**Two-fibre single-mode patch cord, SC plugs to ST plugs**

**Who and why**
- Telecom and data-room technicians join newer racks with SC ports to older racks with ST ports.
- They work from the aisle with equipment running, without tools, and move one plug at a time.

**Must fit**
- SC port, IEC 61754-4: plug section 8.89 to 8.99 by 7.29 to 7.39 mm, key 1.7 x 0.9. The port's catches hold 5.4 mm behind the plug's nose, 7.0 mm behind the contact plane.
- ST port, IEC 61754-2: 7.0 mm barrel taking a 5.3 mm nose and a 1.0 mm key. Two opposite 1.6 mm pins sit 11.3 mm behind the contact plane (10.5 to 11.7 occurs). The barrel ends at 13.5 mm.
- Both: 2.5 mm alignment sleeves.

**Targets**
- Cable route up to 6 m, with slack to dress it
- Complete cord under 100 g
- Plug no longer than 75 mm, tip to free cable
- Contact force 7 to 12 N at each tip
- Hand push to lock: 15 N at most
- Cable pull of 50 N straight or 20 N sideways: nothing comes out or breaks
- 500 matings
- Loss under 0.5 dB a joint at 1310 and 1550 nm
- No cable bend under 30 mm radius, in the pack or at the plugs
- Indoors, -20 to +70 °C
- Rigid plastic in the plugs: UL 94 V-0
- The two fibres can be told apart at both ends

**Business**
- 100,000 cords a year
- Factory cost under €6, cable included

**Our shop**
- We make small metal and plastic parts and assemble by hand.
- We cannot make cable or grind to the micron.
- Moulds and dies run two side slides at most.
- No adjusting after assembly.

# The design

**What the cord has to survive**

The glass sets the layout. A 0.125 mm fibre has 0.0123 mm² of section, so 50 N would put about 4,000 MPa in it. The pull must go through the cable's yarn into the plug body, and the fibre must lie loose beside that path. The contact force is the other demand: two ground tips must press together at 7 to 12 N, whatever the port's tolerances.

For a 6 m route I take 7 m of cord. Zipcord with 2.0 mm legs has 2 x 3.14 mm² x 7 m = 44 cm³, at most about 57 g at 1.3 g/cm³. With 3.0 mm legs the same sum gives 129 g, over the limit before any plug is fitted. Zipcord also parts by hand, where a round two-fibre cable would need a breakout piece. Clipping the two SC plugs into a pair would save a hand movement, but the technician must move one at a time, so all four plugs stay separate.

**Four tips, two kinds of spring**

The ferrules are bought zirconia, 2.499 mm in diameter, because we cannot grind to that accuracy. They are 10.5 mm long for SC and 12.7 mm for ST. Each presses 0.014 mm tight into a reamed seat with a flat floor, and epoxy holds the glass.

In the SC plug the ferrule floats. It sits in a stainless hub whose 3.5 mm square slides in a 3.7 mm pocket, so it cannot turn. The spring is 0.5 mm stainless wire, 2.8 mm mean diameter, with 8 active coils: 70,000 x 0.5⁴ / (8 x 2.8³ x 8) = 3.1 N/mm. It is 2.5 mm compressed at rest, and mating adds 0.4 mm, which gives 9.0 N. After 2.0 mm the hub meets the rear body at 14 N, with the spring still 1.2 mm from solid. A PTFE tube behind the hub keeps epoxy off the spring.

In the ST plug the ferrule is fixed in the body, and the spring sits between body and bayonet nut. Its 0.6 mm wire, 5.4 mm mean diameter and 3.5 active coils give 2.06 N/mm. Locked on the usual pins the nut stands 2.2 mm forward of rest, so the spring is 4.4 mm compressed and gives 9.1 N. Pins at 11.7 and 10.5 mm give 8.2 and 10.7 N. The pins drop 1.0 mm behind the slots' lips. The earliest pins need 4.0 mm of push to pass, so the nut has 4.3 mm before a shoulder on the body stops it at 13.4 N.

**Getting the pull past the glass**

At the back of every plug is a 3.2 mm post. Yarn is spread on it, and a stepped brass ring is crimped over it. The ring's 2.0 mm neck clamps the jacket onto a bought brass eyelet with a 1.1 mm bore. Without the eyelet, a crimp tight enough to hold the jacket would squeeze the 0.9 mm buffer, and the SC fibre could not slide back with its ferrule. One ring and one eyelet serve both kinds of plug, so each is a single part at 400,000 a year.

In the SC plug the post belongs to a turned brass rear body. I could screw or glue it into the housing, but either costs bench time. A 5.6 mm barb snaps into two side windows instead. It bears on about 2.7 mm², so 50 N gives 18 MPa. The strips beside the windows total about 3.4 mm², or 15 MPa. The outer grip surrounds the slit sides with about 0.15 mm of room each side, so they cannot open off the barb's 0.58 mm hold.

The cable therefore pulls on the housing and the port's catches, and does not release them. Only the grip does that. It slides back 2.0 mm, and its ramps lift the catches 0.4 mm clear of the housing's ridges. Its front bridges then meet the ridges and draw the plug out.

Sideways I work at 23 N, a little over the brief, taken at the end of the post. The SC rear body is weakest at the boot's groove: 23 x 6.6 mm / 3.6 mm³ = 42 MPa in brass. The ST body is weakest at the clip groove: 23 x 8.3 / 3.06 = 62 MPa in zinc. Both are low, but a boot that holds a 30 mm turn puts the pull 30 mm beyond the crimp. The brief's 20 N then gives 20 x 40.6 / 3.6 = 226 MPa in brass, which yields near 310, and 20 x 42.3 / 3.06 = 276 MPa in zinc, which yields near 220. So the ST body needs a thicker neck and a larger clip, and more metal at its boot groove, which reaches 219 MPa.

**Making it 100,000 times a year**

The €6 decides the ST metal. Turned from 6.8 mm bar, the body would lose about two thirds of its stock and still need its key milled. The nut would need two hooked slots milled. Zinc die casting gives key, slots and ribs directly. The nut's core forms the slots' straight entries and two slides form the hooks, which is all our dies allow. Both parts are tumbled and plated. The body's bore and seat are cut after plating so that the press fit keeps its size.

SC housing and grip are moulded, the housing in PA6 V0, which is sold as V-0 and gives well (the barb strains the slit sides by about 3 x 0.75 x 0.58 / 8.5² = 1.8%, still to be tried), and the grip in V-0 PBT, which keeps its size in damp air. Side halves open the windows, and end cores meet inside. The hub is turned from square bar, so its anti-turn flats cost nothing. The boots are TPE, moulded on a pin between two side blocks, with slots that draw sideways. The markers are acetal clips from a straight-pull mould, hot-stamped with the number of their leg. Cable, ferrules, eyelets and the DIN 6799 clip that retains the ST nut are bought.

**Bench order**

Ferrule and lead-in tube go into the SC hub; hub, spring and rear body follow from behind until the barb snaps. The ST body gets its ferrule, spring and nut, and the clip goes in from the side with the nut pushed forward. Boots and rings wait on the cable. The ends are stripped, eyelets fitted, fibres bonded and rings crimped. The epoxy cures at 80 °C, above any service temperature. Boots go up, tips are polished, SC grips snap on from the front, and markers clip on last. Nothing is adjusted.

**Where it stands against the brief**

The model does not yet have the longer boots that the bend radius below calls for, nor the thicker ST neck, nor the SC grip's smaller draft and height.

- Port fit: the SC section is 8.94 x 7.37 mm, and 7.30 high at its drafted shoulders, inside the band as drawn, but by only 0.02 mm at the top and 0.01 at the shoulders. Moulding scatter can use that up, so the draft must shrink and the top come down toward mid-band before release. PA6 grows in damp air, and 0.5% would bring 7.37 to 7.41, 0.02 over the port's limit, so the grip is V-0 PBT, which takes up hardly any water. PBT gives less than PA6, and the snap of its hooks has still to be proved. The fit in damp air is still to be tested. The ST nose is 5.3 mm, and the collar behind it clears the barrel's end by 0.3 mm.
- Reach: met, 7 m.
- Mass: met, about 75 g estimated.
- Plug length: met with the present boots, 55.5 mm SC and 64.1 mm ST.
- Contact force: met by calculation, 9.0 N SC and 8.2 to 10.7 N ST.
- Hand push: met for ST, 13.4 N at the stop. SC also has to spread the port's catches, so it is to be tested.
- Cable pull: straight, the metal bodies have margin, with 50 N / 6.3 mm² = 8 MPa at the ST clip groove. Sideways the ST body misses until its neck is thickened. The SC housing must be worked out at the same lever, then it and the crimp on yarn are to be tested. A pull above about 9 N draws a locked ST tip back against its spring and interrupts the light, though the plug stays in. The SC plug does not do this. Whether the ST end may is a question for the buyer, still open.
- 500 matings: to be tested. Both springs peak near 1,000 MPa, about half the strength of hard stainless wire.
- Loss and temperature: to be tested.
- Bend radius: met in the pack, where the coil turns at over 60 mm. Missed at the plugs: the boots' 0.7 mm slots shut only at 8 to 24 mm radius, so a hard side pull can go below 30 mm. Holding 30 mm at the SC tip would need slots of 0.2 mm, and mould blades that thin would not last. Before release the boots must be changed to keep the bend at 30 mm or more, and tested under a side pull. A right-angle turn at that radius takes 47 mm of boot behind the crimp, which ends 32 mm from the tip in SC and 36 mm in ST; that makes plugs of 79 and 83 mm, so the buyer must choose between this radius and the 75 mm limit. Whether such boots fit between neighbouring plugs is open. Until both are settled the cord cannot be released.
- V-0: both grades are rated so; that they hold at our walls, down to about 0.4 mm and thinner at the grip's front bevels, is to be tested.
- Telling fibres apart: met. One leg carries a marker stamped 1 at both ends; the other carries a 2 at the ST end and none at the SC end. Without the numbers, the two markers at the ST end would tell nothing.
- Cost: not costed, so the €6 is not shown; bought parts, our parts and bench time must be added up before release. The shared ring and eyelet, cast ST parts, snap joints and square bar serve it.

One more open point: the grip's hooks strain its wall by close to 3% as it snaps on, perhaps 3.7% at the worst sizes. That is an estimate still to be tested; if the PBT cracks, the hooks' 0.25 mm hold must shrink.

design.py (build123d, millimetres) builds the pieces and their assembly, and ends with product, the parts list, where each made piece names the folder of its shop programs. Its other words: bodies: what moves as one, the first standing still; joins: how the copies of a body hold; joints: a tree, each at 0 in the pose drawn; holds_by: the pair that keeps a setting, or hand, or load; stops: copies that meet at the end of a range; springs: their two ends; cables: drawn only; order: each copy with the way it comes from, and how far; show: about six seconds of the product at work; set: formed after fitting; yearly: how many are made in a year; spec: the ratings, loads, sizes and flows of such a product; tools: tool points with their payload; tolerances: datums, sizes and fits that matter, by piece.

FILE: design.py
"""In each plug, z runs from the nose toward the cable and y points to the key."""
from math import radians, sin, tan

from build123d import *


DRAFT = 0.5
SLOPE = tan(radians(DRAFT))
CAST_SLOPE, CORE_SLOPE = tan(radians(1)), tan(radians(2))  # draft of the die castings, and of their small cores
PLAY = 0.2  # between pieces that slide
BREAK = 0.2  # on edges
UP = (Align.CENTER, Align.CENTER, Align.MIN)

# Zipcord and ferrules
JACKET_D, BUFFER_D, FIBRE_D = 2.0, 0.9, 0.125
FERRULE_D, FERRULE_NOSE = 2.5, 0.4  # IEC 61754-2 and -4: 2.499, the tip polished to a dome of R 10 to 25
SEAT_D, SEAT_DRILL, SEAT_STEP = 2.485, 2.35, 0.1  # press fit on a flat floor; the reamer ends within the ferrule's chamfer
LEAD, LEAD_SLOPE = 0.15, tan(radians(30))  # entry cones of press fits
POINT = tan(radians(31))  # of a 118 degree drill

# Tail of each plug: a groove for the boot's lip, a collar that the crimp ring is pushed up to, and the post
LIP_D, LIP_L, COLLAR_L = 3.4, 1.1, 0.5
POST_D, POST_L = 3.2, 5.0  # the yarn lies in its knurl or grooves; the knurl is drawn plain
RING_Z = LIP_L + COLLAR_L
TAIL_L = RING_Z + POST_L

# Crimp ring: the large step clamps the yarn on the post, the neck the jacket on an eyelet, in which the fibre slides freely
RING_WALL, RING_CONE, RING_L, RING_NECK = 0.4, 1.0, 9.0, 2.0
RING_D = POST_D + 2 * RING_WALL
EYELET_D, EYELET_WALL, EYELET_L, EYELET_FLANGE = 1.5, 0.2, 4.0, 2.5  # DIN 7340 A

# SC ferrule, hub, lead-in tube and spring: 9 N at the tip when it is pushed back 0.4
SC_FERRULE_L, SC_PROUD, SC_TRAVEL = 10.5, 2.0, 2.0  # IEC 61754-4: the tip is 7.4 before the catch when free, 7.0 when mated
HUB_Z, HUB_AF, HUB_SQUARE, HUB_L, STEM_D = 6.0, 3.5, 4.0, 8.0, 2.1  # the square keys the ferrule
HUB_BORE, TUBE_SEAT_D, TUBE_SEAT = 1.1, 1.4, 2.5  # the buffer is potted in the bore, before the tube
HUB_SEAT = SC_FERRULE_L - SC_PROUD - HUB_Z
TUBE_D, TUBE_WALL, TUBE_L = 1.5, 0.15, 11.5  # keeps epoxy off the spring, and stays clear of the eyelet at full travel
TUBE_Z = HUB_Z + HUB_L - TUBE_SEAT
SC_SPRING = dict(wire=0.5, outer=3.3, active_coils=8, free_length=10.7, fitted_length=8.2)  # preset
SC_SPRING_Z = HUB_Z + HUB_SQUARE

# SC housing; nose, ridges and recesses to IEC 61754-4
HOUSING_W, HOUSING_H, HOUSING_L, HOUSING_CORNERS = 5.7, 5.8, 18.0, (0.8, 0.4)
NOSE_BORE, NOSE_DEPTH, WALL_HOLE = 4.8, 5.2, 2.9
RIDGE_W, RIDGE_H, RIDGE_L, RECESS_W = 6.7, 3.9, 1.4, 5.3
LUG_W = 6.8  # wider than the ridges: the lugs give with the slit sides as the grip's hooks pass
CATCH_Z, LUG_Z = 5.4, 10.0  # rear faces of the ridge for the adapter's catch and of the lug for the grip
PRONG_W, PRONG_Z = 5.9, 12.4  # wider behind the grip's stroke
SLIT_Z, SLIT_W, SLIT_TAPER, BARB_WINDOW_L, BARB_WINDOW_H = 7.5, 3.0, 3, 2.0, 3.6
GATE_Z, GATE_RECESS_L, GATE_RECESS = 6.2, 1.6, 0.25  # keeps the gate's stub off the grip

# SC rear body: the barb takes the cable's pull and the spring; two flats behind it key it in the housing's mouth
REAR_Z = SC_SPRING_Z + SC_TRAVEL
REAR_D, REAR_POCKET, REAR_BORE, REAR_FUNNEL = 4.2, 3.5, 1.7, 2.5
BARB_D, BARB_END, BARB_RAMP, BARB_LAND = 5.6, 4.0, 1.2, 0.5
BARB_WINDOW_Z = REAR_Z + BARB_END - BARB_WINDOW_L
REAR_AF, FLANGE_Z, FLANGE_L = 4.3, HOUSING_L + PLAY - REAR_Z, 0.8
REAR_TAIL_Z = FLANGE_Z + FLANGE_L
REAR_L = REAR_TAIL_Z + TAIL_L
SC_JACKET_Z = REAR_Z + REAR_L + RING_CONE
REAR_SEAT = SC_SPRING["fitted_length"] - SC_TRAVEL

# SC grip; section, key and channels to IEC 61754-4
GRIP_W, GRIP_H, GRIP_L, GRIP_Z, GRIP_R, GRIP_CORNER = 8.94, 7.37, 24.7, 0.4, 0.7, 0.6
GRIP_STROKE = 2.0  # brings the ramps' crests 0.4 under the adapter's catches
GRIP_END = GRIP_Z + GRIP_L
KEY_W, KEY_H, KEY_Z, KEY_L = 1.7, 0.9, 7.4, 5.0
CHANNEL_H, WINDOW_H, CHANNEL_END = 5.5, 4.1, 8.6
RAMP_W, CREST_END = 7.5, 3.8  # lifts the adapter's catch 0.4 clear of the ridge
BEVEL_W, BEVEL, BRIDGE_CHAMFER = 6.4, 22, (0.35, 0.7)  # lead the catch over the bridge, in and out
BRIDGE_END = CATCH_Z - RIDGE_L - GRIP_STROKE
HOOK_W, HOOK_GRIP, HOOK_LAND, HOOK_RAMP = 2.2, 0.25, 0.8, 1.6  # rides over the ridge and snaps behind the lug
WAIST_W, WAIST_Z, WAIST_L, WAIST_RAMP = 8.4, 13.6, 10.2, 1.0
RIBS, RIB_PITCH, RIB_R = 6, 1.2, 0.25

# ST body and spring; ferrule, nose and key to IEC 61754-2: 9 N at the tip with the nut locked
ST_FERRULE_L, ST_PROUD, ST_STROKE = 12.7, 7.9, 4.3  # the stroke locks on pins 10.5 to 11.7 from the optical plane
ST_SEAT = ST_FERRULE_L - ST_PROUD
ST_NOSE_D, ST_NOSE_L, ST_NOSE_CHAMFER = 5.3, 5.9, 0.5  # room for a barrel that ends 2.2 past its pins
ST_KEY_W, ST_KEY_R, ST_KEY_Z, ST_KEY_L = 1.0, 3.4, 0.7, 2.4
ST_COLLAR_D, ST_SPRING_Z, ST_SHANK_D, ST_SHAFT_D, ST_BORE = 6.0, 6.5, 4.6, 4.0, 1.5
ST_SPRING = dict(wire=0.6, outer=6.0, active_coils=3.5, free_length=11.0, fitted_length=8.8)  # preset
NUT_SEAT_Z, NUT_FLANGE = ST_SPRING_Z + ST_SPRING["fitted_length"], 0.7
CLIP_GROOVE, CLIP_MOUTH, CLIP_D, CLIP_T, GROOVE_W, ST_LAND = 3.2, 2.7, 7.0, 0.6, 0.7, 1.0  # DIN 6799
CLIP_Z = NUT_SEAT_Z + NUT_FLANGE
ST_STOP_Z = NUT_SEAT_Z - ST_STROKE
ST_BOOT_Z = CLIP_Z + GROOVE_W
ST_TAIL_Z = ST_BOOT_Z + ST_LAND
ST_L = ST_TAIL_Z + TAIL_L
ST_CORED, POST_GROOVES, POST_GROOVE_DEPTH = 5.2, 3, 0.15  # the post's cored hole and cast grooves
ST_JACKET_Z = ST_L + RING_CONE

# ST bayonet nut; bore and slots take an IEC 61754-2 socket: a barrel of 7.0 with two pins
NUT_Z, NUT_L, SLEEVE_D, SLEEVE_L, KNURL_D = 2.2, 14.0, 8.9, 7.5, 10.2
NUT_MOUTH, NUT_RECESS, NUT_CHAMFER = 7.4, 8.2, 0.5
FLUTES, FLUTE_D, FLUTE_L = 30, 0.6, 4.6
SLOT_W, SLOT_DEPTH, SLOT_LIP, SLOT_FLARE, SLOT_TURN = 2.0, 6.0, 3.6, 0.7, 50  # the pins drop 1.0 behind the lips
PIN_D, PIN_Z = 1.6, 11.3 - ST_PROUD  # the usual socket's pins, 11.3 from the optical plane

# Boots: diameters at the plug and the tip, length of the plain part and of all, rows of slots, their pitch and web
SC_BOOT = dict(d=5.5, tip=3.2, plain=7.5, length=34.5, rows=13, pitch=1.8, web=1.4, lead=0)
ST_BOOT = dict(d=7.5, tip=3.8, plain=11.5, length=39.5, rows=12, pitch=2.3, web=1.8, lead=ST_LAND)
BOOT_SLOT, BOOT_BORE = 0.7, JACKET_D + PLAY
SC_BOOT_Z = REAR_Z + REAR_TAIL_Z

# Leg marker
MARKER_W, MARKER_LEG, MARKER_L, MARKER_WALL = 4.6, 3.0, 4.0, 0.9
MARKER_NECK = 1.7  # snaps over the jacket, which then lies unsqueezed in the bore
ST_MARKER_Z = ST_BOOT_Z + ST_BOOT["length"] + 0.9

# How the cord lies: (x, y, heading) of each plug's nose, and (radius, lift) at each quarter turn of the coil, from +x
SC_AT = [(-92, -86, 97), (-79.5, -87, 104)]
ST_AT, ST_DIP = [(1, -137, 41.5), (-10.5, -128.5, 34.5)], 2.5
KEY_ROLLS, NUT_ROLLS, MARKER_ROLLS = (25, 50), (123, 130), (0, -70)
COIL = [
    (89.5, 0), (86.5, 0), (82, 0), (81, 0), (77, 0), (75, 0), (73.5, 0), (74, 0), (72.5, 0.5), (65.5, 0.5), (73, 2.5), (75, 2.5),
    (76, 2.5), (75.5, 2.5), (78, 2), (80.5, 2.5), (81, 2), (80.5, 2), (84.5, 2), (91, 1.5), (87.5, 2.5), (87, 3.5), (87.5, 4), (89.5, 4),
    (86.5, 4.5), (84, 5.5), (82.5, 5), (82, 5), (80.5, 4.5), (79, 4.5), (78, 4.5), (77.5, 5), (76, 5.5), (74.5, 6.5), (74.5, 8), (75.5, 9),
    (79, 7.5), (79, 7), (79.5, 7), (81, 8), (83.5, 8), (83, 8.5), (81.5, 9.5), (80.5, 10.5), (81, 12.5), (82.5, 14.5), (78, 14.5), (79.5, 15),
    (85, 13.5), (86.5, 10.5), (86.5, 8), (87, 7), (88, 7), (91, 6.5),
]
ST_TAILS = [[(69.5, -71.5, 2), (87, -36, 1)], [(68.5, -64.5, 1.5), (84.5, -35, 1)]]
SC_TAILS = [[(-87, 50, 3.5), (-99.5, 14, 3)], [(-83, 47, 2.5), (-96, -3, 2.5)]]


def profile(*points):
    """An outline of (x, z) points, to be revolved about z."""
    with BuildSketch(Plane.XZ) as sketch:
        Polygon(*points, align=None)
    return sketch.sketch


def seat_outline(depth, bore):
    """From the bore to the mouth of a ferrule's seat."""
    return [(bore / 2, depth), (SEAT_DRILL / 2, depth), (SEAT_DRILL / 2, depth - SEAT_STEP), (SEAT_D / 2, depth - SEAT_STEP),
            (SEAT_D / 2, LEAD / LEAD_SLOPE), (SEAT_D / 2 + LEAD, 0)]


def tail_outline(z):
    """Groove, collar and post, from z to the axis at the plug's end."""
    lip, collar, post, end = LIP_D / 2, RING_D / 2, POST_D / 2, z + TAIL_L
    return [(lip, z), (lip, z + LIP_L), (collar, z + LIP_L), (collar, z + RING_Z), (post, z + RING_Z), (post, end - BREAK), (post - BREAK, end), (0, end)]


def make_ferrule(length):
    with BuildPart() as ferrule:
        Cylinder(FERRULE_D / 2, length, align=UP)
        chamfer(ferrule.edges().sort_by(Axis.Z)[0], FERRULE_NOSE)
        chamfer(ferrule.edges().sort_by(Axis.Z)[-1], BREAK)
        Hole(FIBRE_D / 2)
    return ferrule.part


def make_tube(d, wall, length):
    with BuildPart() as tube:
        Cylinder(d / 2, length, align=UP)
        Hole(d / 2 - wall)
    return tube.part


def make_spring(wire, outer, fitted_length, **_):
    return make_tube(outer, wire, fitted_length)


def ring_outline(slack):
    """As crimped; with slack, the wider and thinner ring before crimping."""
    big, small = POST_D / 2 + slack, RING_NECK / 2 + slack
    big_out, small_out = ((r ** 2 + RING_WALL * (2 * (r - slack) + RING_WALL)) ** 0.5 for r in (big, small))
    return [(big, 0), (big_out, 0), (big_out, POST_L + BREAK), (small_out, POST_L + RING_CONE + BREAK),
            (small_out, RING_L), (small, RING_L), (small, POST_L + RING_CONE), (big, POST_L)]


def make_crimp_ring(slack=0.0):
    with BuildPart() as ring:
        revolve(profile(*ring_outline(slack)), Axis.Z)
    return ring.part


def make_eyelet():
    with BuildPart() as eyelet:
        Cylinder(EYELET_FLANGE / 2, EYELET_WALL, align=UP)
        Cylinder(EYELET_D / 2, EYELET_WALL + EYELET_L, align=UP)
        Hole(EYELET_D / 2 - EYELET_WALL)
    return eyelet.part


def make_sc_hub():
    face, stem, seat, bore, floor = (HUB_AF - BREAK) / 2, STEM_D / 2, TUBE_SEAT_D / 2, HUB_BORE / 2, HUB_L - TUBE_SEAT
    with BuildPart() as hub:
        revolve(profile((face, 0), (face + 1, 1), (face + 1, HUB_SQUARE), (stem, HUB_SQUARE), (stem, HUB_L), (seat + LEAD, HUB_L),
                        (seat, HUB_L - LEAD / LEAD_SLOPE), (seat, floor), (bore, floor - (seat - bore) * POINT), *seat_outline(HUB_SEAT, HUB_BORE)), Axis.Z)
        Box(HUB_AF, HUB_AF, HUB_L, align=UP, mode=Mode.INTERSECT)
    return hub.part


def rear_body_outline():
    r, barb = REAR_D / 2, BARB_D / 2
    return [(r - BREAK / 2, 0), (r, BREAK / 2), (r, BARB_END - BARB_LAND - BARB_RAMP), (barb, BARB_END - BARB_LAND), (barb, REAR_TAIL_Z)]


def make_sc_rear_body():
    with BuildPart() as rear:
        revolve(profile((0, 0), *rear_body_outline(), *tail_outline(REAR_TAIL_Z)), Axis.Z)
        with Locations((0, 0, BARB_END)), PolarLocations(REAR_AF / 2, 2):
            Box(BARB_D, BARB_D, FLANGE_Z - BARB_END, align=(Align.MIN, Align.CENTER, Align.MIN), mode=Mode.SUBTRACT)
        Hole(REAR_BORE / 2)
        Cylinder(REAR_POCKET / 2, REAR_SEAT, align=UP, mode=Mode.SUBTRACT)
        with Locations((0, 0, REAR_SEAT)):  # a funnel for the lead-in tube
            Cone(REAR_FUNNEL / 2, 0, REAR_FUNNEL / 2 * POINT, align=UP, mode=Mode.SUBTRACT)
    return rear.part


def housing_section(z, width, grow=0.0):
    """Two large and two small corners key the housing in the grip."""
    with BuildSketch(Plane.XY.offset(z)) as section:
        Rectangle(width + grow, HOUSING_H + grow)
        chamfer(section.vertices().group_by(Axis.Y)[-1], HOUSING_CORNERS[0])
        chamfer(section.vertices().group_by(Axis.Y)[0], HOUSING_CORNERS[1])
    return section.sketch


def housing_nose_room():
    with BuildPart() as room:
        revolve(profile((0, 0), (NOSE_BORE / 2 + NOSE_DEPTH * SLOPE, 0), (NOSE_BORE / 2, NOSE_DEPTH), (WALL_HOLE / 2, NOSE_DEPTH),
                        (WALL_HOLE / 2 - SLOPE, HUB_Z), (0, HUB_Z)), Axis.Z)
    return room.part


def housing_rear_room():
    """The hub's pocket, the rear body's seat and flat-sided bore, and the slit that lets the sides spring over its barb."""
    seat = REAR_Z - 2 * PLAY
    with BuildPart() as room:
        with BuildSketch(Plane.XY.offset(HUB_Z)):
            Rectangle(HUB_AF + PLAY, HUB_AF + PLAY)
        extrude(amount=BARB_WINDOW_Z - HUB_Z, taper=-DRAFT)
        with BuildSketch(Plane.XY.offset(seat)):
            Circle((REAR_D + PLAY / 2) / 2)
        extrude(amount=BARB_WINDOW_Z - seat, taper=-DRAFT)
        with BuildSketch(Plane.XY.offset(BARB_WINDOW_Z)):
            Circle((BARB_D + PLAY / 2) / 2)
            Rectangle(REAR_D + PLAY, HOUSING_H, mode=Mode.INTERSECT)
        extrude(amount=HOUSING_L - BARB_WINDOW_Z, taper=-DRAFT)
        with BuildSketch(Plane.XZ) as slit:
            with Locations((0, SLIT_Z)):
                Trapezoid(SLIT_W, HOUSING_L - SLIT_Z, 90 + SLIT_TAPER, align=(Align.CENTER, Align.MIN))
            fillet(slit.vertices().sort_by(Axis.Y)[:2], SLIT_W / 4)
        extrude(amount=HOUSING_H / 2, both=True)
    return room.part


def make_sc_housing():
    with BuildPart() as housing:
        extrude(housing_section(0, HOUSING_W), PRONG_Z)
        extrude(housing_section(PRONG_Z, PRONG_W), HOUSING_L - PRONG_Z)
        chamfer(housing.edges().group_by(Axis.Z)[0], BREAK / 2)
        for width, rear in ((RIDGE_W, CATCH_Z), (LUG_W, LUG_Z)):
            with Locations((0, 0, rear - RIDGE_L)):
                Box(width, RIDGE_H, RIDGE_L, align=UP)
        with Locations((0, 0, CATCH_Z)), PolarLocations(RECESS_W / 2, 2):
            Box(RIDGE_W, WINDOW_H, LUG_Z - RIDGE_L - CATCH_Z, align=(Align.MIN, Align.CENTER, Align.MIN), mode=Mode.SUBTRACT)
        with Locations((0, 0, BARB_WINDOW_Z)):
            Box(RIDGE_W, BARB_WINDOW_H, BARB_WINDOW_L, align=UP, mode=Mode.SUBTRACT)
        with Locations((0, -HOUSING_H / 2, GATE_Z)):
            Box(HOUSING_W, 2 * GATE_RECESS, GATE_RECESS_L, mode=Mode.SUBTRACT)
        add([housing_nose_room(), housing_rear_room()], mode=Mode.SUBTRACT)
    return housing.part


def grip_front_room():
    with BuildPart() as room:
        extrude(housing_section(LUG_Z, HOUSING_W, PLAY), GRIP_Z - LUG_Z, taper=-DRAFT)
    return room.part


def grip_rear_room():
    """The bore, and the tracks for ridges and lugs, with a hook in the middle of each, where the wall can bow."""
    hook, track, land = LUG_W / 2 - HOOK_GRIP, RIDGE_W / 2 + PLAY, LUG_Z + HOOK_LAND
    with BuildPart() as room:
        extrude(housing_section(LUG_Z, PRONG_W, PLAY), GRIP_END - LUG_Z, taper=-DRAFT)
        with BuildSketch(Plane.XY.offset(LUG_Z)):
            Rectangle(2 * track, WINDOW_H)
        extrude(amount=GRIP_END - LUG_Z, taper=-DRAFT)
        with BuildSketch(Plane.XZ):
            Polygon((hook, LUG_Z), (track + BREAK / 2, LUG_Z), (track + BREAK / 2, land + HOOK_RAMP), (hook + HOOK_LAND * SLOPE, land), align=None)
            mirror(about=Plane.YZ)
        extrude(amount=HOOK_W / 2, both=True, mode=Mode.SUBTRACT)
    return room.part


def make_sc_grip():
    w, h, bore, waist, ramp = GRIP_W / 2, GRIP_H / 2, HOUSING_W / 2, WAIST_W / 2, RAMP_W / 2
    with BuildPart() as grip:
        with BuildSketch(Plane.XY.offset(GRIP_Z)) as section:
            Polygon((w, h - w * SLOPE), (0, h), (-w, h - w * SLOPE), (-w, w * SLOPE - h), (0, -h), (w, w * SLOPE - h), align=None)
            fillet(section.vertices().filter_by(lambda corner: abs(corner.X) > bore), GRIP_R)
        extrude(amount=GRIP_L)
        with BuildSketch(Plane.XZ.offset(BREAK - h)), Locations((0, KEY_Z + KEY_L / 2)):
            SlotOverall(KEY_L, KEY_W, rotation=90)
        extrude(amount=-KEY_H - BREAK)
        # waist with finger ribs, and the corners at both ends
        with BuildSketch(Plane.XZ):
            Polygon((w, WAIST_Z), (w, WAIST_Z + WAIST_L), (waist, WAIST_Z + WAIST_L - WAIST_RAMP / 2), (waist, WAIST_Z + WAIST_RAMP), align=None)
            with Locations((waist, WAIST_Z + WAIST_L / 2)), GridLocations(0, RIB_PITCH, 1, RIBS):
                Circle(RIB_R, mode=Mode.SUBTRACT)
            with Locations((w, GRIP_Z), (w, GRIP_END)):
                RegularPolygon(GRIP_CORNER, 4)
            mirror(about=Plane.YZ)
        extrude(amount=h, both=True, mode=Mode.SUBTRACT)
        # channels for the adapter's catches, with the ramps that lift them
        with BuildSketch(Plane.XZ):
            Polygon((BEVEL_W / 2, GRIP_Z), (w, GRIP_Z), (w, CHANNEL_END), (bore, CHANNEL_END), (bore, CATCH_Z), (ramp, CREST_END),
                    (ramp, GRIP_Z + (ramp - BEVEL_W / 2) / tan(radians(BEVEL))), align=None)
            mirror(about=Plane.YZ)
        extrude(amount=CHANNEL_H / 2, both=True, mode=Mode.SUBTRACT)
        # windows, behind the chamfered bridges
        with BuildSketch(Plane.XZ):
            Polygon((0, BRIDGE_END), (ramp - BRIDGE_CHAMFER[0], BRIDGE_END), (ramp, BRIDGE_END - BRIDGE_CHAMFER[1]), (w, BRIDGE_END), (w, LUG_Z), (0, LUG_Z), align=None)
            mirror(about=Plane.YZ)
        extrude(amount=WINDOW_H / 2, both=True, mode=Mode.SUBTRACT)
        add([grip_front_room(), grip_rear_room()], mode=Mode.SUBTRACT)
    return grip.part


def st_seat_core():
    """Leaves stock in the ferrule's seat; its point starts the drill."""
    r, depth = SEAT_DRILL / 2 - LEAD, ST_SEAT - 2 * BREAK
    tip = r - depth * CORE_SLOPE
    with BuildPart() as core:
        revolve(profile((0, 0), (SEAT_D / 2 + LEAD, 0), (r, (SEAT_D / 2 + LEAD - r) / LEAD_SLOPE), (tip, depth), (0, depth + tip * POINT)), Axis.Z)
    return core.part


def st_post_core():
    with BuildPart() as core, Locations((0, 0, ST_L - ST_CORED)):
        Cone(ST_BORE / 2, ST_BORE / 2 + ST_CORED * CORE_SLOPE, ST_CORED, align=UP)
    return core.part

def make_st_body(machined=True):
    nose, collar, shank, shaft, groove = ST_NOSE_D / 2, ST_COLLAR_D / 2, ST_SHANK_D / 2, ST_SHAFT_D / 2, CLIP_GROOVE / 2
    with BuildPart() as body:
        with BuildSketch(Plane.XZ):
            Polygon((0, 0), (nose - ST_NOSE_CHAMFER, 0), (nose, ST_NOSE_CHAMFER), (nose, ST_NOSE_L), (collar, ST_NOSE_L), (collar, ST_SPRING_Z),
                    (shank, ST_SPRING_Z), (shank, ST_STOP_Z), (shaft, ST_STOP_Z), (shaft, CLIP_Z), (groove, CLIP_Z), (groove, ST_BOOT_Z),
                    (shaft, ST_BOOT_Z), (shaft, ST_TAIL_Z), *tail_outline(ST_TAIL_Z), align=None)
            with Locations((POST_D / 2 + POST_GROOVE_DEPTH, ST_L - POST_L / 2)), GridLocations(0, POST_L / (POST_GROOVES + 1), 1, POST_GROOVES):
                Circle(2 * POST_GROOVE_DEPTH, mode=Mode.SUBTRACT)
        revolve(axis=Axis.Z)
        with BuildSketch(Plane.XZ.offset(-ST_KEY_R)), Locations((0, ST_KEY_Z + ST_KEY_L / 2)):
            SlotOverall(ST_KEY_L, ST_KEY_W, rotation=90)
        extrude(amount=ST_KEY_R - nose + BREAK)
        add([st_seat_core(), st_post_core()], mode=Mode.SUBTRACT)
        if machined:
            revolve(profile((0, 0), (0, ST_L), (ST_BORE / 2, ST_L), *seat_outline(ST_SEAT, ST_BORE)), Axis.Z, mode=Mode.SUBTRACT)
    return body.part


def nut_bore():
    depth, hole = NUT_SEAT_Z - NUT_Z, (ST_SHAFT_D + PLAY) / 2
    with BuildPart() as bore:
        revolve(profile((0, 0), (NUT_MOUTH / 2 + LEAD, 0), (NUT_MOUTH / 2, LEAD / LEAD_SLOPE), (NUT_MOUTH / 2 - depth * CAST_SLOPE, depth),
                        (hole + NUT_FLANGE * CAST_SLOPE, depth), (hole, depth + NUT_FLANGE), (0, depth + NUT_FLANGE)), Axis.Z)
    return bore.part


def slot_entry():
    """The straight way in for a socket's pin, flared at the mouth."""
    r = SLOT_W / 2
    wide = r + SLOT_DEPTH * CAST_SLOPE
    with BuildSketch(Plane.XZ) as entry:
        Polygon((-wide - SLOT_FLARE, 0), (wide + SLOT_FLARE, 0), (wide, SLOT_FLARE), (r, SLOT_DEPTH), (-r, SLOT_DEPTH), (-wide, SLOT_FLARE), align=None)
        fillet(entry.vertices().group_by(Axis.Y)[-1].sort_by(Axis.X)[0], PIN_D / 2)
    return Rot(0, 0, -SLOT_TURN) * entry.sketch


def slot_hook():
    """From the entry over the bevelled lip, and forward into the detent, which lies square to the pin."""
    r, entry = SLOT_W / 2, -NUT_MOUTH / 2 * sin(radians(SLOT_TURN))
    with BuildSketch(Plane.XZ) as hook:
        Polygon((entry, SLOT_LIP - SLOT_FLARE), (entry + r, SLOT_LIP), (r, SLOT_LIP), (r, SLOT_DEPTH), (entry, SLOT_DEPTH), align=None)
        fillet(hook.vertices().group_by(Axis.Y)[-1].sort_by(Axis.X)[-1], PIN_D / 2)
        with Locations((0, SLOT_LIP)):
            Circle(r)
        fillet(hook.vertices().sort_by_distance((-r, SLOT_LIP))[0], BREAK)
    return hook.sketch


def make_st_nut():
    sleeve, knurl, floor = SLEEVE_D / 2, KNURL_D / 2, CLIP_Z - NUT_Z
    rim, ribs = sleeve - SLEEVE_L * CAST_SLOPE, knurl - FLUTE_L * CAST_SLOPE
    with BuildPart() as nut:
        revolve(profile((0, 0), (rim - BREAK, 0), (rim, BREAK), (sleeve, SLEEVE_L), (ribs - BREAK, SLEEVE_L), (ribs, SLEEVE_L + NUT_CHAMFER),
                        (knurl, SLEEVE_L + FLUTE_L), (knurl, NUT_L - NUT_CHAMFER), (knurl - NUT_CHAMFER, NUT_L), (NUT_RECESS / 2, NUT_L),
                        (NUT_RECESS / 2 - (NUT_L - floor) * CAST_SLOPE, floor), (0, floor)), Axis.Z)
        with Locations((0, 0, SLEEVE_L)), PolarLocations(knurl, FLUTES):
            Cone(FLUTE_D / 2 + FLUTE_L * CAST_SLOPE, FLUTE_D / 2, FLUTE_L, align=UP, mode=Mode.SUBTRACT)
        add(nut_bore(), mode=Mode.SUBTRACT)
        for turn in (0, 180):
            for outline in (slot_entry(), slot_hook()):
                extrude(Rot(0, 0, turn) * outline, SLEEVE_D, mode=Mode.SUBTRACT)
    return nut.part


def make_st_clip():
    with BuildPart() as clip:
        with BuildSketch():
            Circle(CLIP_D / 2)
            Circle(CLIP_GROOVE / 2, mode=Mode.SUBTRACT)
            Trapezoid(2 * CLIP_MOUTH, CLIP_D / 2, 65, align=(Align.CENTER, Align.MAX), mode=Mode.SUBTRACT)
        extrude(amount=CLIP_T)
    return clip.part


def boot_bore(length, lead, **_):
    """A lip that snaps into the plug's groove, ramped to strip off its core; the crimp ring's pocket; a taper to the tip"""
    ring, lip, neck = RING_D / 2, LIP_D / 2, (RING_NECK + PLAY / 2) / 2 + RING_WALL
    start, end = lead + LIP_L, lead + TAIL_L + BREAK
    mouth = [(ring, 0), (ring, lead)] if lead else [(ring, 0)]
    with BuildPart() as bore:
        revolve(profile((0, 0), *mouth, (lip, lead + ring - lip), (lip, start - BREAK), (ring, start), (ring, end), (neck, end + RING_CONE),
                        (neck, lead + RING_Z + RING_L), (BOOT_BORE / 2, length), (0, length)), Axis.Z)
    return bore.part


def make_boot(d, tip, plain, length, rows, pitch, web, lead):
    """Pairs of slots, each row a quarter turn from the last, let the cone bend every way."""
    with BuildPart() as boot:
        revolve(profile((0, 0), (d / 2, 0), (d / 2, plain), (tip / 2, length), (0, length)), Axis.Z)
        fillet(boot.edges().sort_by(Axis.Z)[-1], BREAK)
        add(boot_bore(length, lead), mode=Mode.SUBTRACT)
        for row in range(rows):
            with Locations((0, 0, length - (rows - row) * pitch)), PolarLocations(web / 2, 2, 90 * (row + 1)):
                Box(d, d, BOOT_SLOT, align=(Align.MIN, Align.CENTER, Align.CENTER), mode=Mode.SUBTRACT)
    return boot.part


def make_leg_marker():
    r, neck, mouth = MARKER_W / 2, MARKER_NECK / 2, MARKER_W / 2 - MARKER_WALL
    with BuildPart() as marker:
        with BuildSketch() as section:
            Circle(r)
            Rectangle(MARKER_W, MARKER_LEG, align=(Align.CENTER, Align.MAX))
            Circle(JACKET_D / 2, mode=Mode.SUBTRACT)
            Polygon((neck, 0), (-neck, 0), (-neck, -JACKET_D / 2), (-mouth, -JACKET_D), (-mouth, -MARKER_LEG),
                    (mouth, -MARKER_LEG), (mouth, -JACKET_D), (neck, -JACKET_D / 2), align=None, mode=Mode.SUBTRACT)
            fillet(section.vertices().group_by(Axis.Y)[0], MARKER_WALL / 3)
        extrude(amount=MARKER_L)
    return marker.part


def lying(x, y, heading, z, dip=0):
    """The frame of a plug whose cable leaves toward heading."""
    return Pos(x, y, z) * Rot(0, 0, heading + 90) * Rot(90 + dip, 0, 0)


SC = [lying(*at, GRIP_H / 2) for at in SC_AT]
ST = [lying(*at, KNURL_D / 2 + (NUT_Z + NUT_L - NUT_CHAMFER) * sin(radians(ST_DIP)), ST_DIP) for at in ST_AT]


def on(plug, z):
    return (plug * Pos(0, 0, z)).position


def back(plug):
    return Plane(plug).z_dir


def leg(n):
    """Points and directions of one leg of the zipcord, from the crimp of its ST plug to that of its SC plug."""
    eighths = [(COIL[k // 2], COIL[(k + 1) // 2]) for k in range(2 * len(COIL) - 1)]
    turns = [Vector((a[0] + b[0] + JACKET_D * (1 - 2 * n)) / 2, 0, (a[1] + b[1] + JACKET_D) / 2).rotate(Axis.Z, 45 * k) for k, (a, b) in enumerate(eighths)]
    st = [on(ST[n], z) for z in (ST_JACKET_Z, ST_MARKER_Z + MARKER_L)]
    sc = [on(SC[n], z) for z in (SC_BOOT_Z + SC_BOOT["length"], SC_JACKET_Z)]
    points = [*st, *map(Vector, ST_TAILS[n]), *turns, *map(Vector, SC_TAILS[n]), *sc]
    ways = [((b - a) / (b - a).length ** 2 + (c - b) / (c - b).length ** 2).normalized() for a, b, c in zip(points[1:], points[2:], points[3:-1])]
    return list(zip(points, [back(ST[n])] * 2 + ways + [-back(SC[n])] * 2))


def fibre(body, plug, tip, length, jacket):
    """Bare glass bonded in the ferrule, then the buffered fibre to the end of the jacket"""
    front, rear, end = ([name, on(plug, z), back(plug)] for name, z in ((body, tip), (body, tip + length), ("cord", jacket)))
    return [{"d": FIBRE_D, "finish": "clear", "through": [front, rear]}, {"d": BUFFER_D, "finish": "white plastic", "through": [rear, end]}]


SPLIT, SPLIT_WAY = leg(0)[-4]  # where the legs part for the SC plugs
MARKERS = [*[plug * Pos(0, 0, ST_MARKER_Z) * Rot(0, 0, roll) for plug, roll in zip(ST, MARKER_ROLLS)],  # stamped 1 and 2, and 1 at the split
           Plane(SPLIT, SPLIT_WAY.cross(SPLIT_WAY.cross(Vector(0, 0, 1))), SPLIT_WAY).location * Pos(0, 0, -MARKER_L / 2)]


if __name__ == "__main__":
    sc_ferrule, st_ferrule, ring, marker = make_ferrule(SC_FERRULE_L), make_ferrule(ST_FERRULE_L), make_crimp_ring(), make_leg_marker()
    grip, housing, hub, rear_body, sc_boot = make_sc_grip(), make_sc_housing(), make_sc_hub(), make_sc_rear_body(), make_boot(**SC_BOOT)
    body, nut, clip, st_boot = make_st_body(), make_st_nut(), make_st_clip(), make_boot(**ST_BOOT)
    eyelet, tube, sc_spring, st_spring = make_eyelet(), make_tube(TUBE_D, TUBE_WALL, TUBE_L), make_spring(**SC_SPRING), make_spring(**ST_SPRING)
    assembly = Compound(children=[
        *[plug * housing for plug in SC],  # SC housing
        *[plug * Pos(0, 0, -SC_PROUD) * sc_ferrule for plug in SC],  # SC ferrule
        *[plug * Pos(0, 0, HUB_Z) * hub for plug in SC],  # SC hub
        *[plug * Pos(0, 0, TUBE_Z) * tube for plug in SC],  # SC lead-in tube
        *[plug * Pos(0, 0, SC_SPRING_Z) * sc_spring for plug in SC],  # SC spring
        *[plug * Pos(0, 0, REAR_Z) * rear_body for plug in SC],  # SC rear body
        *[plug * Pos(0, 0, REAR_Z + REAR_L) * eyelet for plug in SC],  # Eyelet
        *[plug * Pos(0, 0, SC_BOOT_Z + RING_Z) * ring for plug in SC],  # Crimp ring
        *[plug * Pos(0, 0, SC_BOOT_Z) * sc_boot for plug in SC],  # SC boot
        *[plug * grip for plug in SC],  # SC grip
        *[plug * Rot(0, 0, roll) * body for plug, roll in zip(ST, KEY_ROLLS)],  # ST body
        *[plug * Pos(0, 0, -ST_PROUD) * st_ferrule for plug in ST],  # ST ferrule
        *[plug * Pos(0, 0, ST_SPRING_Z) * st_spring for plug in ST],  # ST spring
        *[plug * Pos(0, 0, NUT_Z) * Rot(0, 0, roll) * nut for plug, roll in zip(ST, NUT_ROLLS)],  # ST nut
        *[plug * Pos(0, 0, CLIP_Z) * clip for plug in ST],  # ST clip
        *[plug * Pos(0, 0, ST_L) * eyelet for plug in ST],  # Eyelet
        *[plug * Pos(0, 0, ST_TAIL_Z + RING_Z) * ring for plug in ST],  # Crimp ring
        *[plug * Pos(0, 0, ST_BOOT_Z) * st_boot for plug in ST],  # ST boot
        *[place * marker for place in MARKERS],  # Leg marker
    ])


def sc_steps(n, plug):
    return [{"group": f"SC ferrule set {n}", "steps": [
                {"put": [f"SC hub-{n}"]},
                {"put": [f"SC ferrule-{n}"], "from": -back(plug), "travel": 6},
                {"put": [f"SC lead-in tube-{n}"], "from": back(plug), "travel": 8}]},
            {"put": [f"SC housing-{n}"]},
            {"put": [f"@SC ferrule set {n}"], "from": back(plug), "travel": 22},
            {"put": [f"SC spring-{n}"], "from": back(plug), "travel": 18},
            {"put": [f"SC rear body-{n}"], "from": back(plug), "travel": 16},
            {"put": [f"Eyelet-{n}"], "from": back(plug), "travel": 5},
            {"put": [f"Crimp ring-{n}"], "from": back(plug), "travel": 10},
            {"put": [f"SC boot-{n}"], "from": back(plug), "travel": 12},
            {"put": [f"SC grip-{n}"], "from": -back(plug), "travel": 30}]


def st_steps(n, plug):
    return [{"put": [f"ST body-{n}"]},
            {"put": [f"ST ferrule-{n}"], "from": -back(plug), "travel": 8},
            {"put": [f"ST spring-{n}"], "from": back(plug), "travel": 20},
            {"put": [f"ST nut-{n}"], "from": back(plug), "travel": 24},
            {"put": [f"ST clip-{n}"], "from": Plane(plug).y_dir, "travel": 10, "aside": {f"ST nut-{n}": -2 * back(plug)}},
            {"put": [f"Eyelet-{n + 2}"], "from": back(plug), "travel": 5},
            {"put": [f"Crimp ring-{n + 2}"], "from": back(plug), "travel": 10},
            {"put": [f"ST boot-{n}"], "from": back(plug), "travel": 14}]


def loose_tail(z, lands, *more):
    """The diameters that take the soft boot, the crimp and the clip need no close band."""
    post = [(POST_D, z + RING_Z + (k + 0.5) * POST_L / lands) for k in range(lands)]
    sizes = [(LIP_D, z + LIP_L / 2), (RING_D, z + LIP_L + COLLAR_L / 2), *post, *more]
    return {"features": [{"at": [d / 2, 0, at], "size": [-0.05, 0.05]} for d, at in sizes]}


def both(joint, value, seconds):
    return {"move": {joint.format(n): value for n in (1, 2)}, "seconds": seconds}


SC_PLUGS, ST_PLUGS = list(enumerate(SC, 1)), list(enumerate(ST, 1))
ST_PUSHED = NUT_Z + SLOT_DEPTH - PIN_D / 2 - PIN_Z  # the pins at the back of the slots
ST_LOCKED = NUT_Z + SLOT_LIP - (SLOT_W - PIN_D) / 2 - PIN_Z  # and in the detents
BLUE, YELLOW = "#049ed6 plastic", "#ffc91e plastic"
product = {
    "name": "SC to ST duplex fibre patch cord",
    "yearly": 100000,
    "pieces": {
        "SC grip": {"folder": "sc_grip", "material": "PBT V0", "finish": BLUE},
        "SC housing": {"folder": "sc_housing", "material": "PA6 V0", "finish": "white plastic"},
        "SC hub": {"folder": "sc_hub", "material": "stainless steel 303", "finish": "stainless steel"},
        "SC lead-in tube": {"folder": "sc_tube", "material": "PTFE", "finish": "white plastic"},
        "SC spring": {"folder": "sc_spring", "material": "stainless steel 304", "finish": "stainless steel"},
        "SC rear body": {"folder": "sc_rear_body", "material": "brass C360", "finish": "nickel"},
        "SC boot": {"folder": "sc_boot", "material": "TPE", "finish": BLUE},
        "ST body": {"folder": "st_body", "material": "zinc", "finish": "nickel"},
        "ST nut": {"folder": "st_nut", "material": "zinc", "finish": "nickel"},
        "ST spring": {"folder": "st_spring", "material": "stainless steel 304", "finish": "stainless steel"},
        "ST boot": {"folder": "st_boot", "material": "TPE", "finish": "#23282b plastic"},
        "Crimp ring": {"folder": "crimp_ring", "material": "brass C260", "finish": "brass", "set": True},  # annealed before it is crimped
        "Leg marker": {"folder": "leg_marker", "material": "acetal (POM)", "finish": "#ffcf8c plastic"},
        "SC ferrule": {"bought": "zirconia ferrule 2.5 x 10.5, single-mode", "material": "ceramic", "finish": "white ceramic", "grams": 0.3},
        "ST ferrule": {"bought": "zirconia ferrule 2.5 x 12.7, single-mode", "material": "ceramic", "finish": "white ceramic", "grams": 0.4},
        "ST clip": {"bought": "DIN6799 3.2"},
        "Eyelet": {"bought": "brass tubular eyelet 1.5 x 0.2 x 4, DIN 7340 A", "material": "brass", "finish": "brass", "grams": 0.03},
    },
    "bodies": {
        "cord": [],  # the four plugs and the markers move freely on the limp cable
        **{f"ferrule {n}": [f"SC ferrule-{n}", f"SC hub-{n}", f"SC lead-in tube-{n}"] for n in (1, 2)},
        **{f"grip {n}": [f"SC grip-{n}"] for n in (1, 2)},
        **{f"nut {n}": [f"ST nut-{n}"] for n in (1, 2)},
    },
    "joins": [join for n in (1, 2) for join in (
        [f"SC ferrule-{n}", f"SC hub-{n}", "press"],
        [f"SC lead-in tube-{n}", f"SC hub-{n}", "press"],
        [f"SC rear body-{n}", f"SC housing-{n}", "snap"],
        [f"SC grip-{n}", f"SC housing-{n}", "snap"],
        [f"Crimp ring-{n}", f"SC rear body-{n}", "crimp"],
        [f"SC boot-{n}", f"SC rear body-{n}", "snap"],
        [f"ST ferrule-{n}", f"ST body-{n}", "press"],
        [f"Crimp ring-{n + 2}", f"ST body-{n}", "crimp"],
        [f"ST boot-{n}", f"ST body-{n}", "snap"])],
    "joints": [
        *[{"name": f"tip {n}", "type": "slide", "on": "cord", "moves": f"ferrule {n}", "at": on(plug, HUB_Z), "axis": back(plug),
           "range": [0, SC_TRAVEL]} for n, plug in SC_PLUGS],
        *[{"name": f"release {n}", "type": "slide", "on": "cord", "moves": f"grip {n}", "at": on(plug, LUG_Z), "axis": back(plug),
           "range": [0, GRIP_STROKE], "holds_by": "hand"} for n, plug in SC_PLUGS],  # free between its stops when unplugged
        *[{"name": f"bayonet {n}", "type": "turn-slide", "on": "cord", "moves": f"nut {n}", "at": on(plug, CLIP_Z), "axis": -back(plug),
           "range": [0, ST_STROKE]} for n, plug in ST_PLUGS],
    ],
    "stops": [stop for n in (1, 2) for stop in (
        {"joint": f"tip {n}", "at": 0, "between": [f"SC hub-{n}", f"SC housing-{n}"]},
        {"joint": f"tip {n}", "at": SC_TRAVEL, "between": [f"SC hub-{n}", f"SC rear body-{n}"]},
        {"joint": f"release {n}", "at": 0, "between": [f"SC grip-{n}", f"SC housing-{n}"]},
        {"joint": f"release {n}", "at": GRIP_STROKE, "between": [f"SC grip-{n}", f"SC housing-{n}"]},
        {"joint": f"bayonet {n}.slide", "at": 0, "between": [f"ST nut-{n}", f"ST clip-{n}"]},
        {"joint": f"bayonet {n}.slide", "at": ST_STROKE, "between": [f"ST nut-{n}", f"ST body-{n}"]})],
    "springs": [
        *[{"copy": f"SC spring-{n}", "from": [f"ferrule {n}", on(plug, SC_SPRING_Z)], "to": ["cord", on(plug, REAR_Z + REAR_SEAT)]} for n, plug in SC_PLUGS],
        *[{"copy": f"ST spring-{n}", "from": ["cord", on(plug, ST_SPRING_Z)], "to": [f"nut {n}", on(plug, NUT_SEAT_Z)]} for n, plug in ST_PLUGS],
    ],
    "cables": [  # bought: 7 m of OS2 9/125 zipcord, 2 x 2.0; web, aramid yarn and the fibre in the jacket are not drawn
        *[{"d": JACKET_D, "finish": YELLOW, "through": [["cord", *station] for station in leg(n)]} for n in (0, 1)],
        *[part for n, plug in SC_PLUGS for part in fibre(f"ferrule {n}", plug, -SC_PROUD, SC_FERRULE_L, SC_JACKET_Z)],
        *[part for plug in ST for part in fibre("cord", plug, -ST_PROUD, ST_FERRULE_L, ST_JACKET_Z)],
    ],
    "order": [  # boots and rings wait on the cable; the fibre is bonded before the crimp, then cured and polished
        *[{"group": f"SC plug {n}", "steps": sc_steps(n, plug)} for n, plug in SC_PLUGS],
        *[{"group": f"ST plug {n}", "steps": st_steps(n, plug)} for n, plug in ST_PLUGS],
        *[{"put": [f"@{kind} plug {n}"], "from": [0, 0, 1], "travel": 15} for kind in ("SC", "ST") for n in (1, 2)],
        *[{"put": [f"Leg marker-{n}"], "from": Plane(MARKERS[n - 1]).y_dir, "travel": 6} for n in (2, 1, 3)],
    ],
    "show": [
        both("bayonet {}.slide", ST_PUSHED, 0.6), both("bayonet {}.turn", SLOT_TURN, 0.6), both("bayonet {}.slide", ST_LOCKED, 0.4),
        both("tip {}", SC_TRAVEL, 0.7), both("release {}", GRIP_STROKE, 0.7), both("tip {}", 0, 0.5), both("release {}", 0, 0.6),
        both("bayonet {}.slide", ST_PUSHED, 0.5), both("bayonet {}.turn", 0, 0.6), both("bayonet {}.slide", 0, 0.6),
    ],
    "tolerances": {"SC rear body": loose_tail(REAR_TAIL_Z, 1),
                   "ST body": loose_tail(ST_TAIL_Z, POST_GROOVES + 1, (CLIP_GROOVE, CLIP_Z + CLIP_T / 2), (ST_SHAFT_D, ST_BOOT_Z + ST_LAND / 2))},
    "spec": {
        "mates": [["SC grip-1", "SC plug, IEC 61754-4"], ["ST body-1", "ST plug, IEC 61754-2"]],
        "swap": {"pull": back(SC[0]), "grip": "SC grip-1", "release": "release 1", "tools": False},
        "celsius": [-20, 70],
        "loads": [{"on": copy, "newtons": newtons, "way": way, "at": on(plug, z)}  # the cable's pull, straight and sideways
                  for copy, plug, z in (("SC rear body-1", SC[0], REAR_Z + REAR_L), ("ST body-1", ST[0], ST_L))
                  for newtons, way in ((50, back(plug)), (23, -Plane(plug).y_dir))],
    },
}
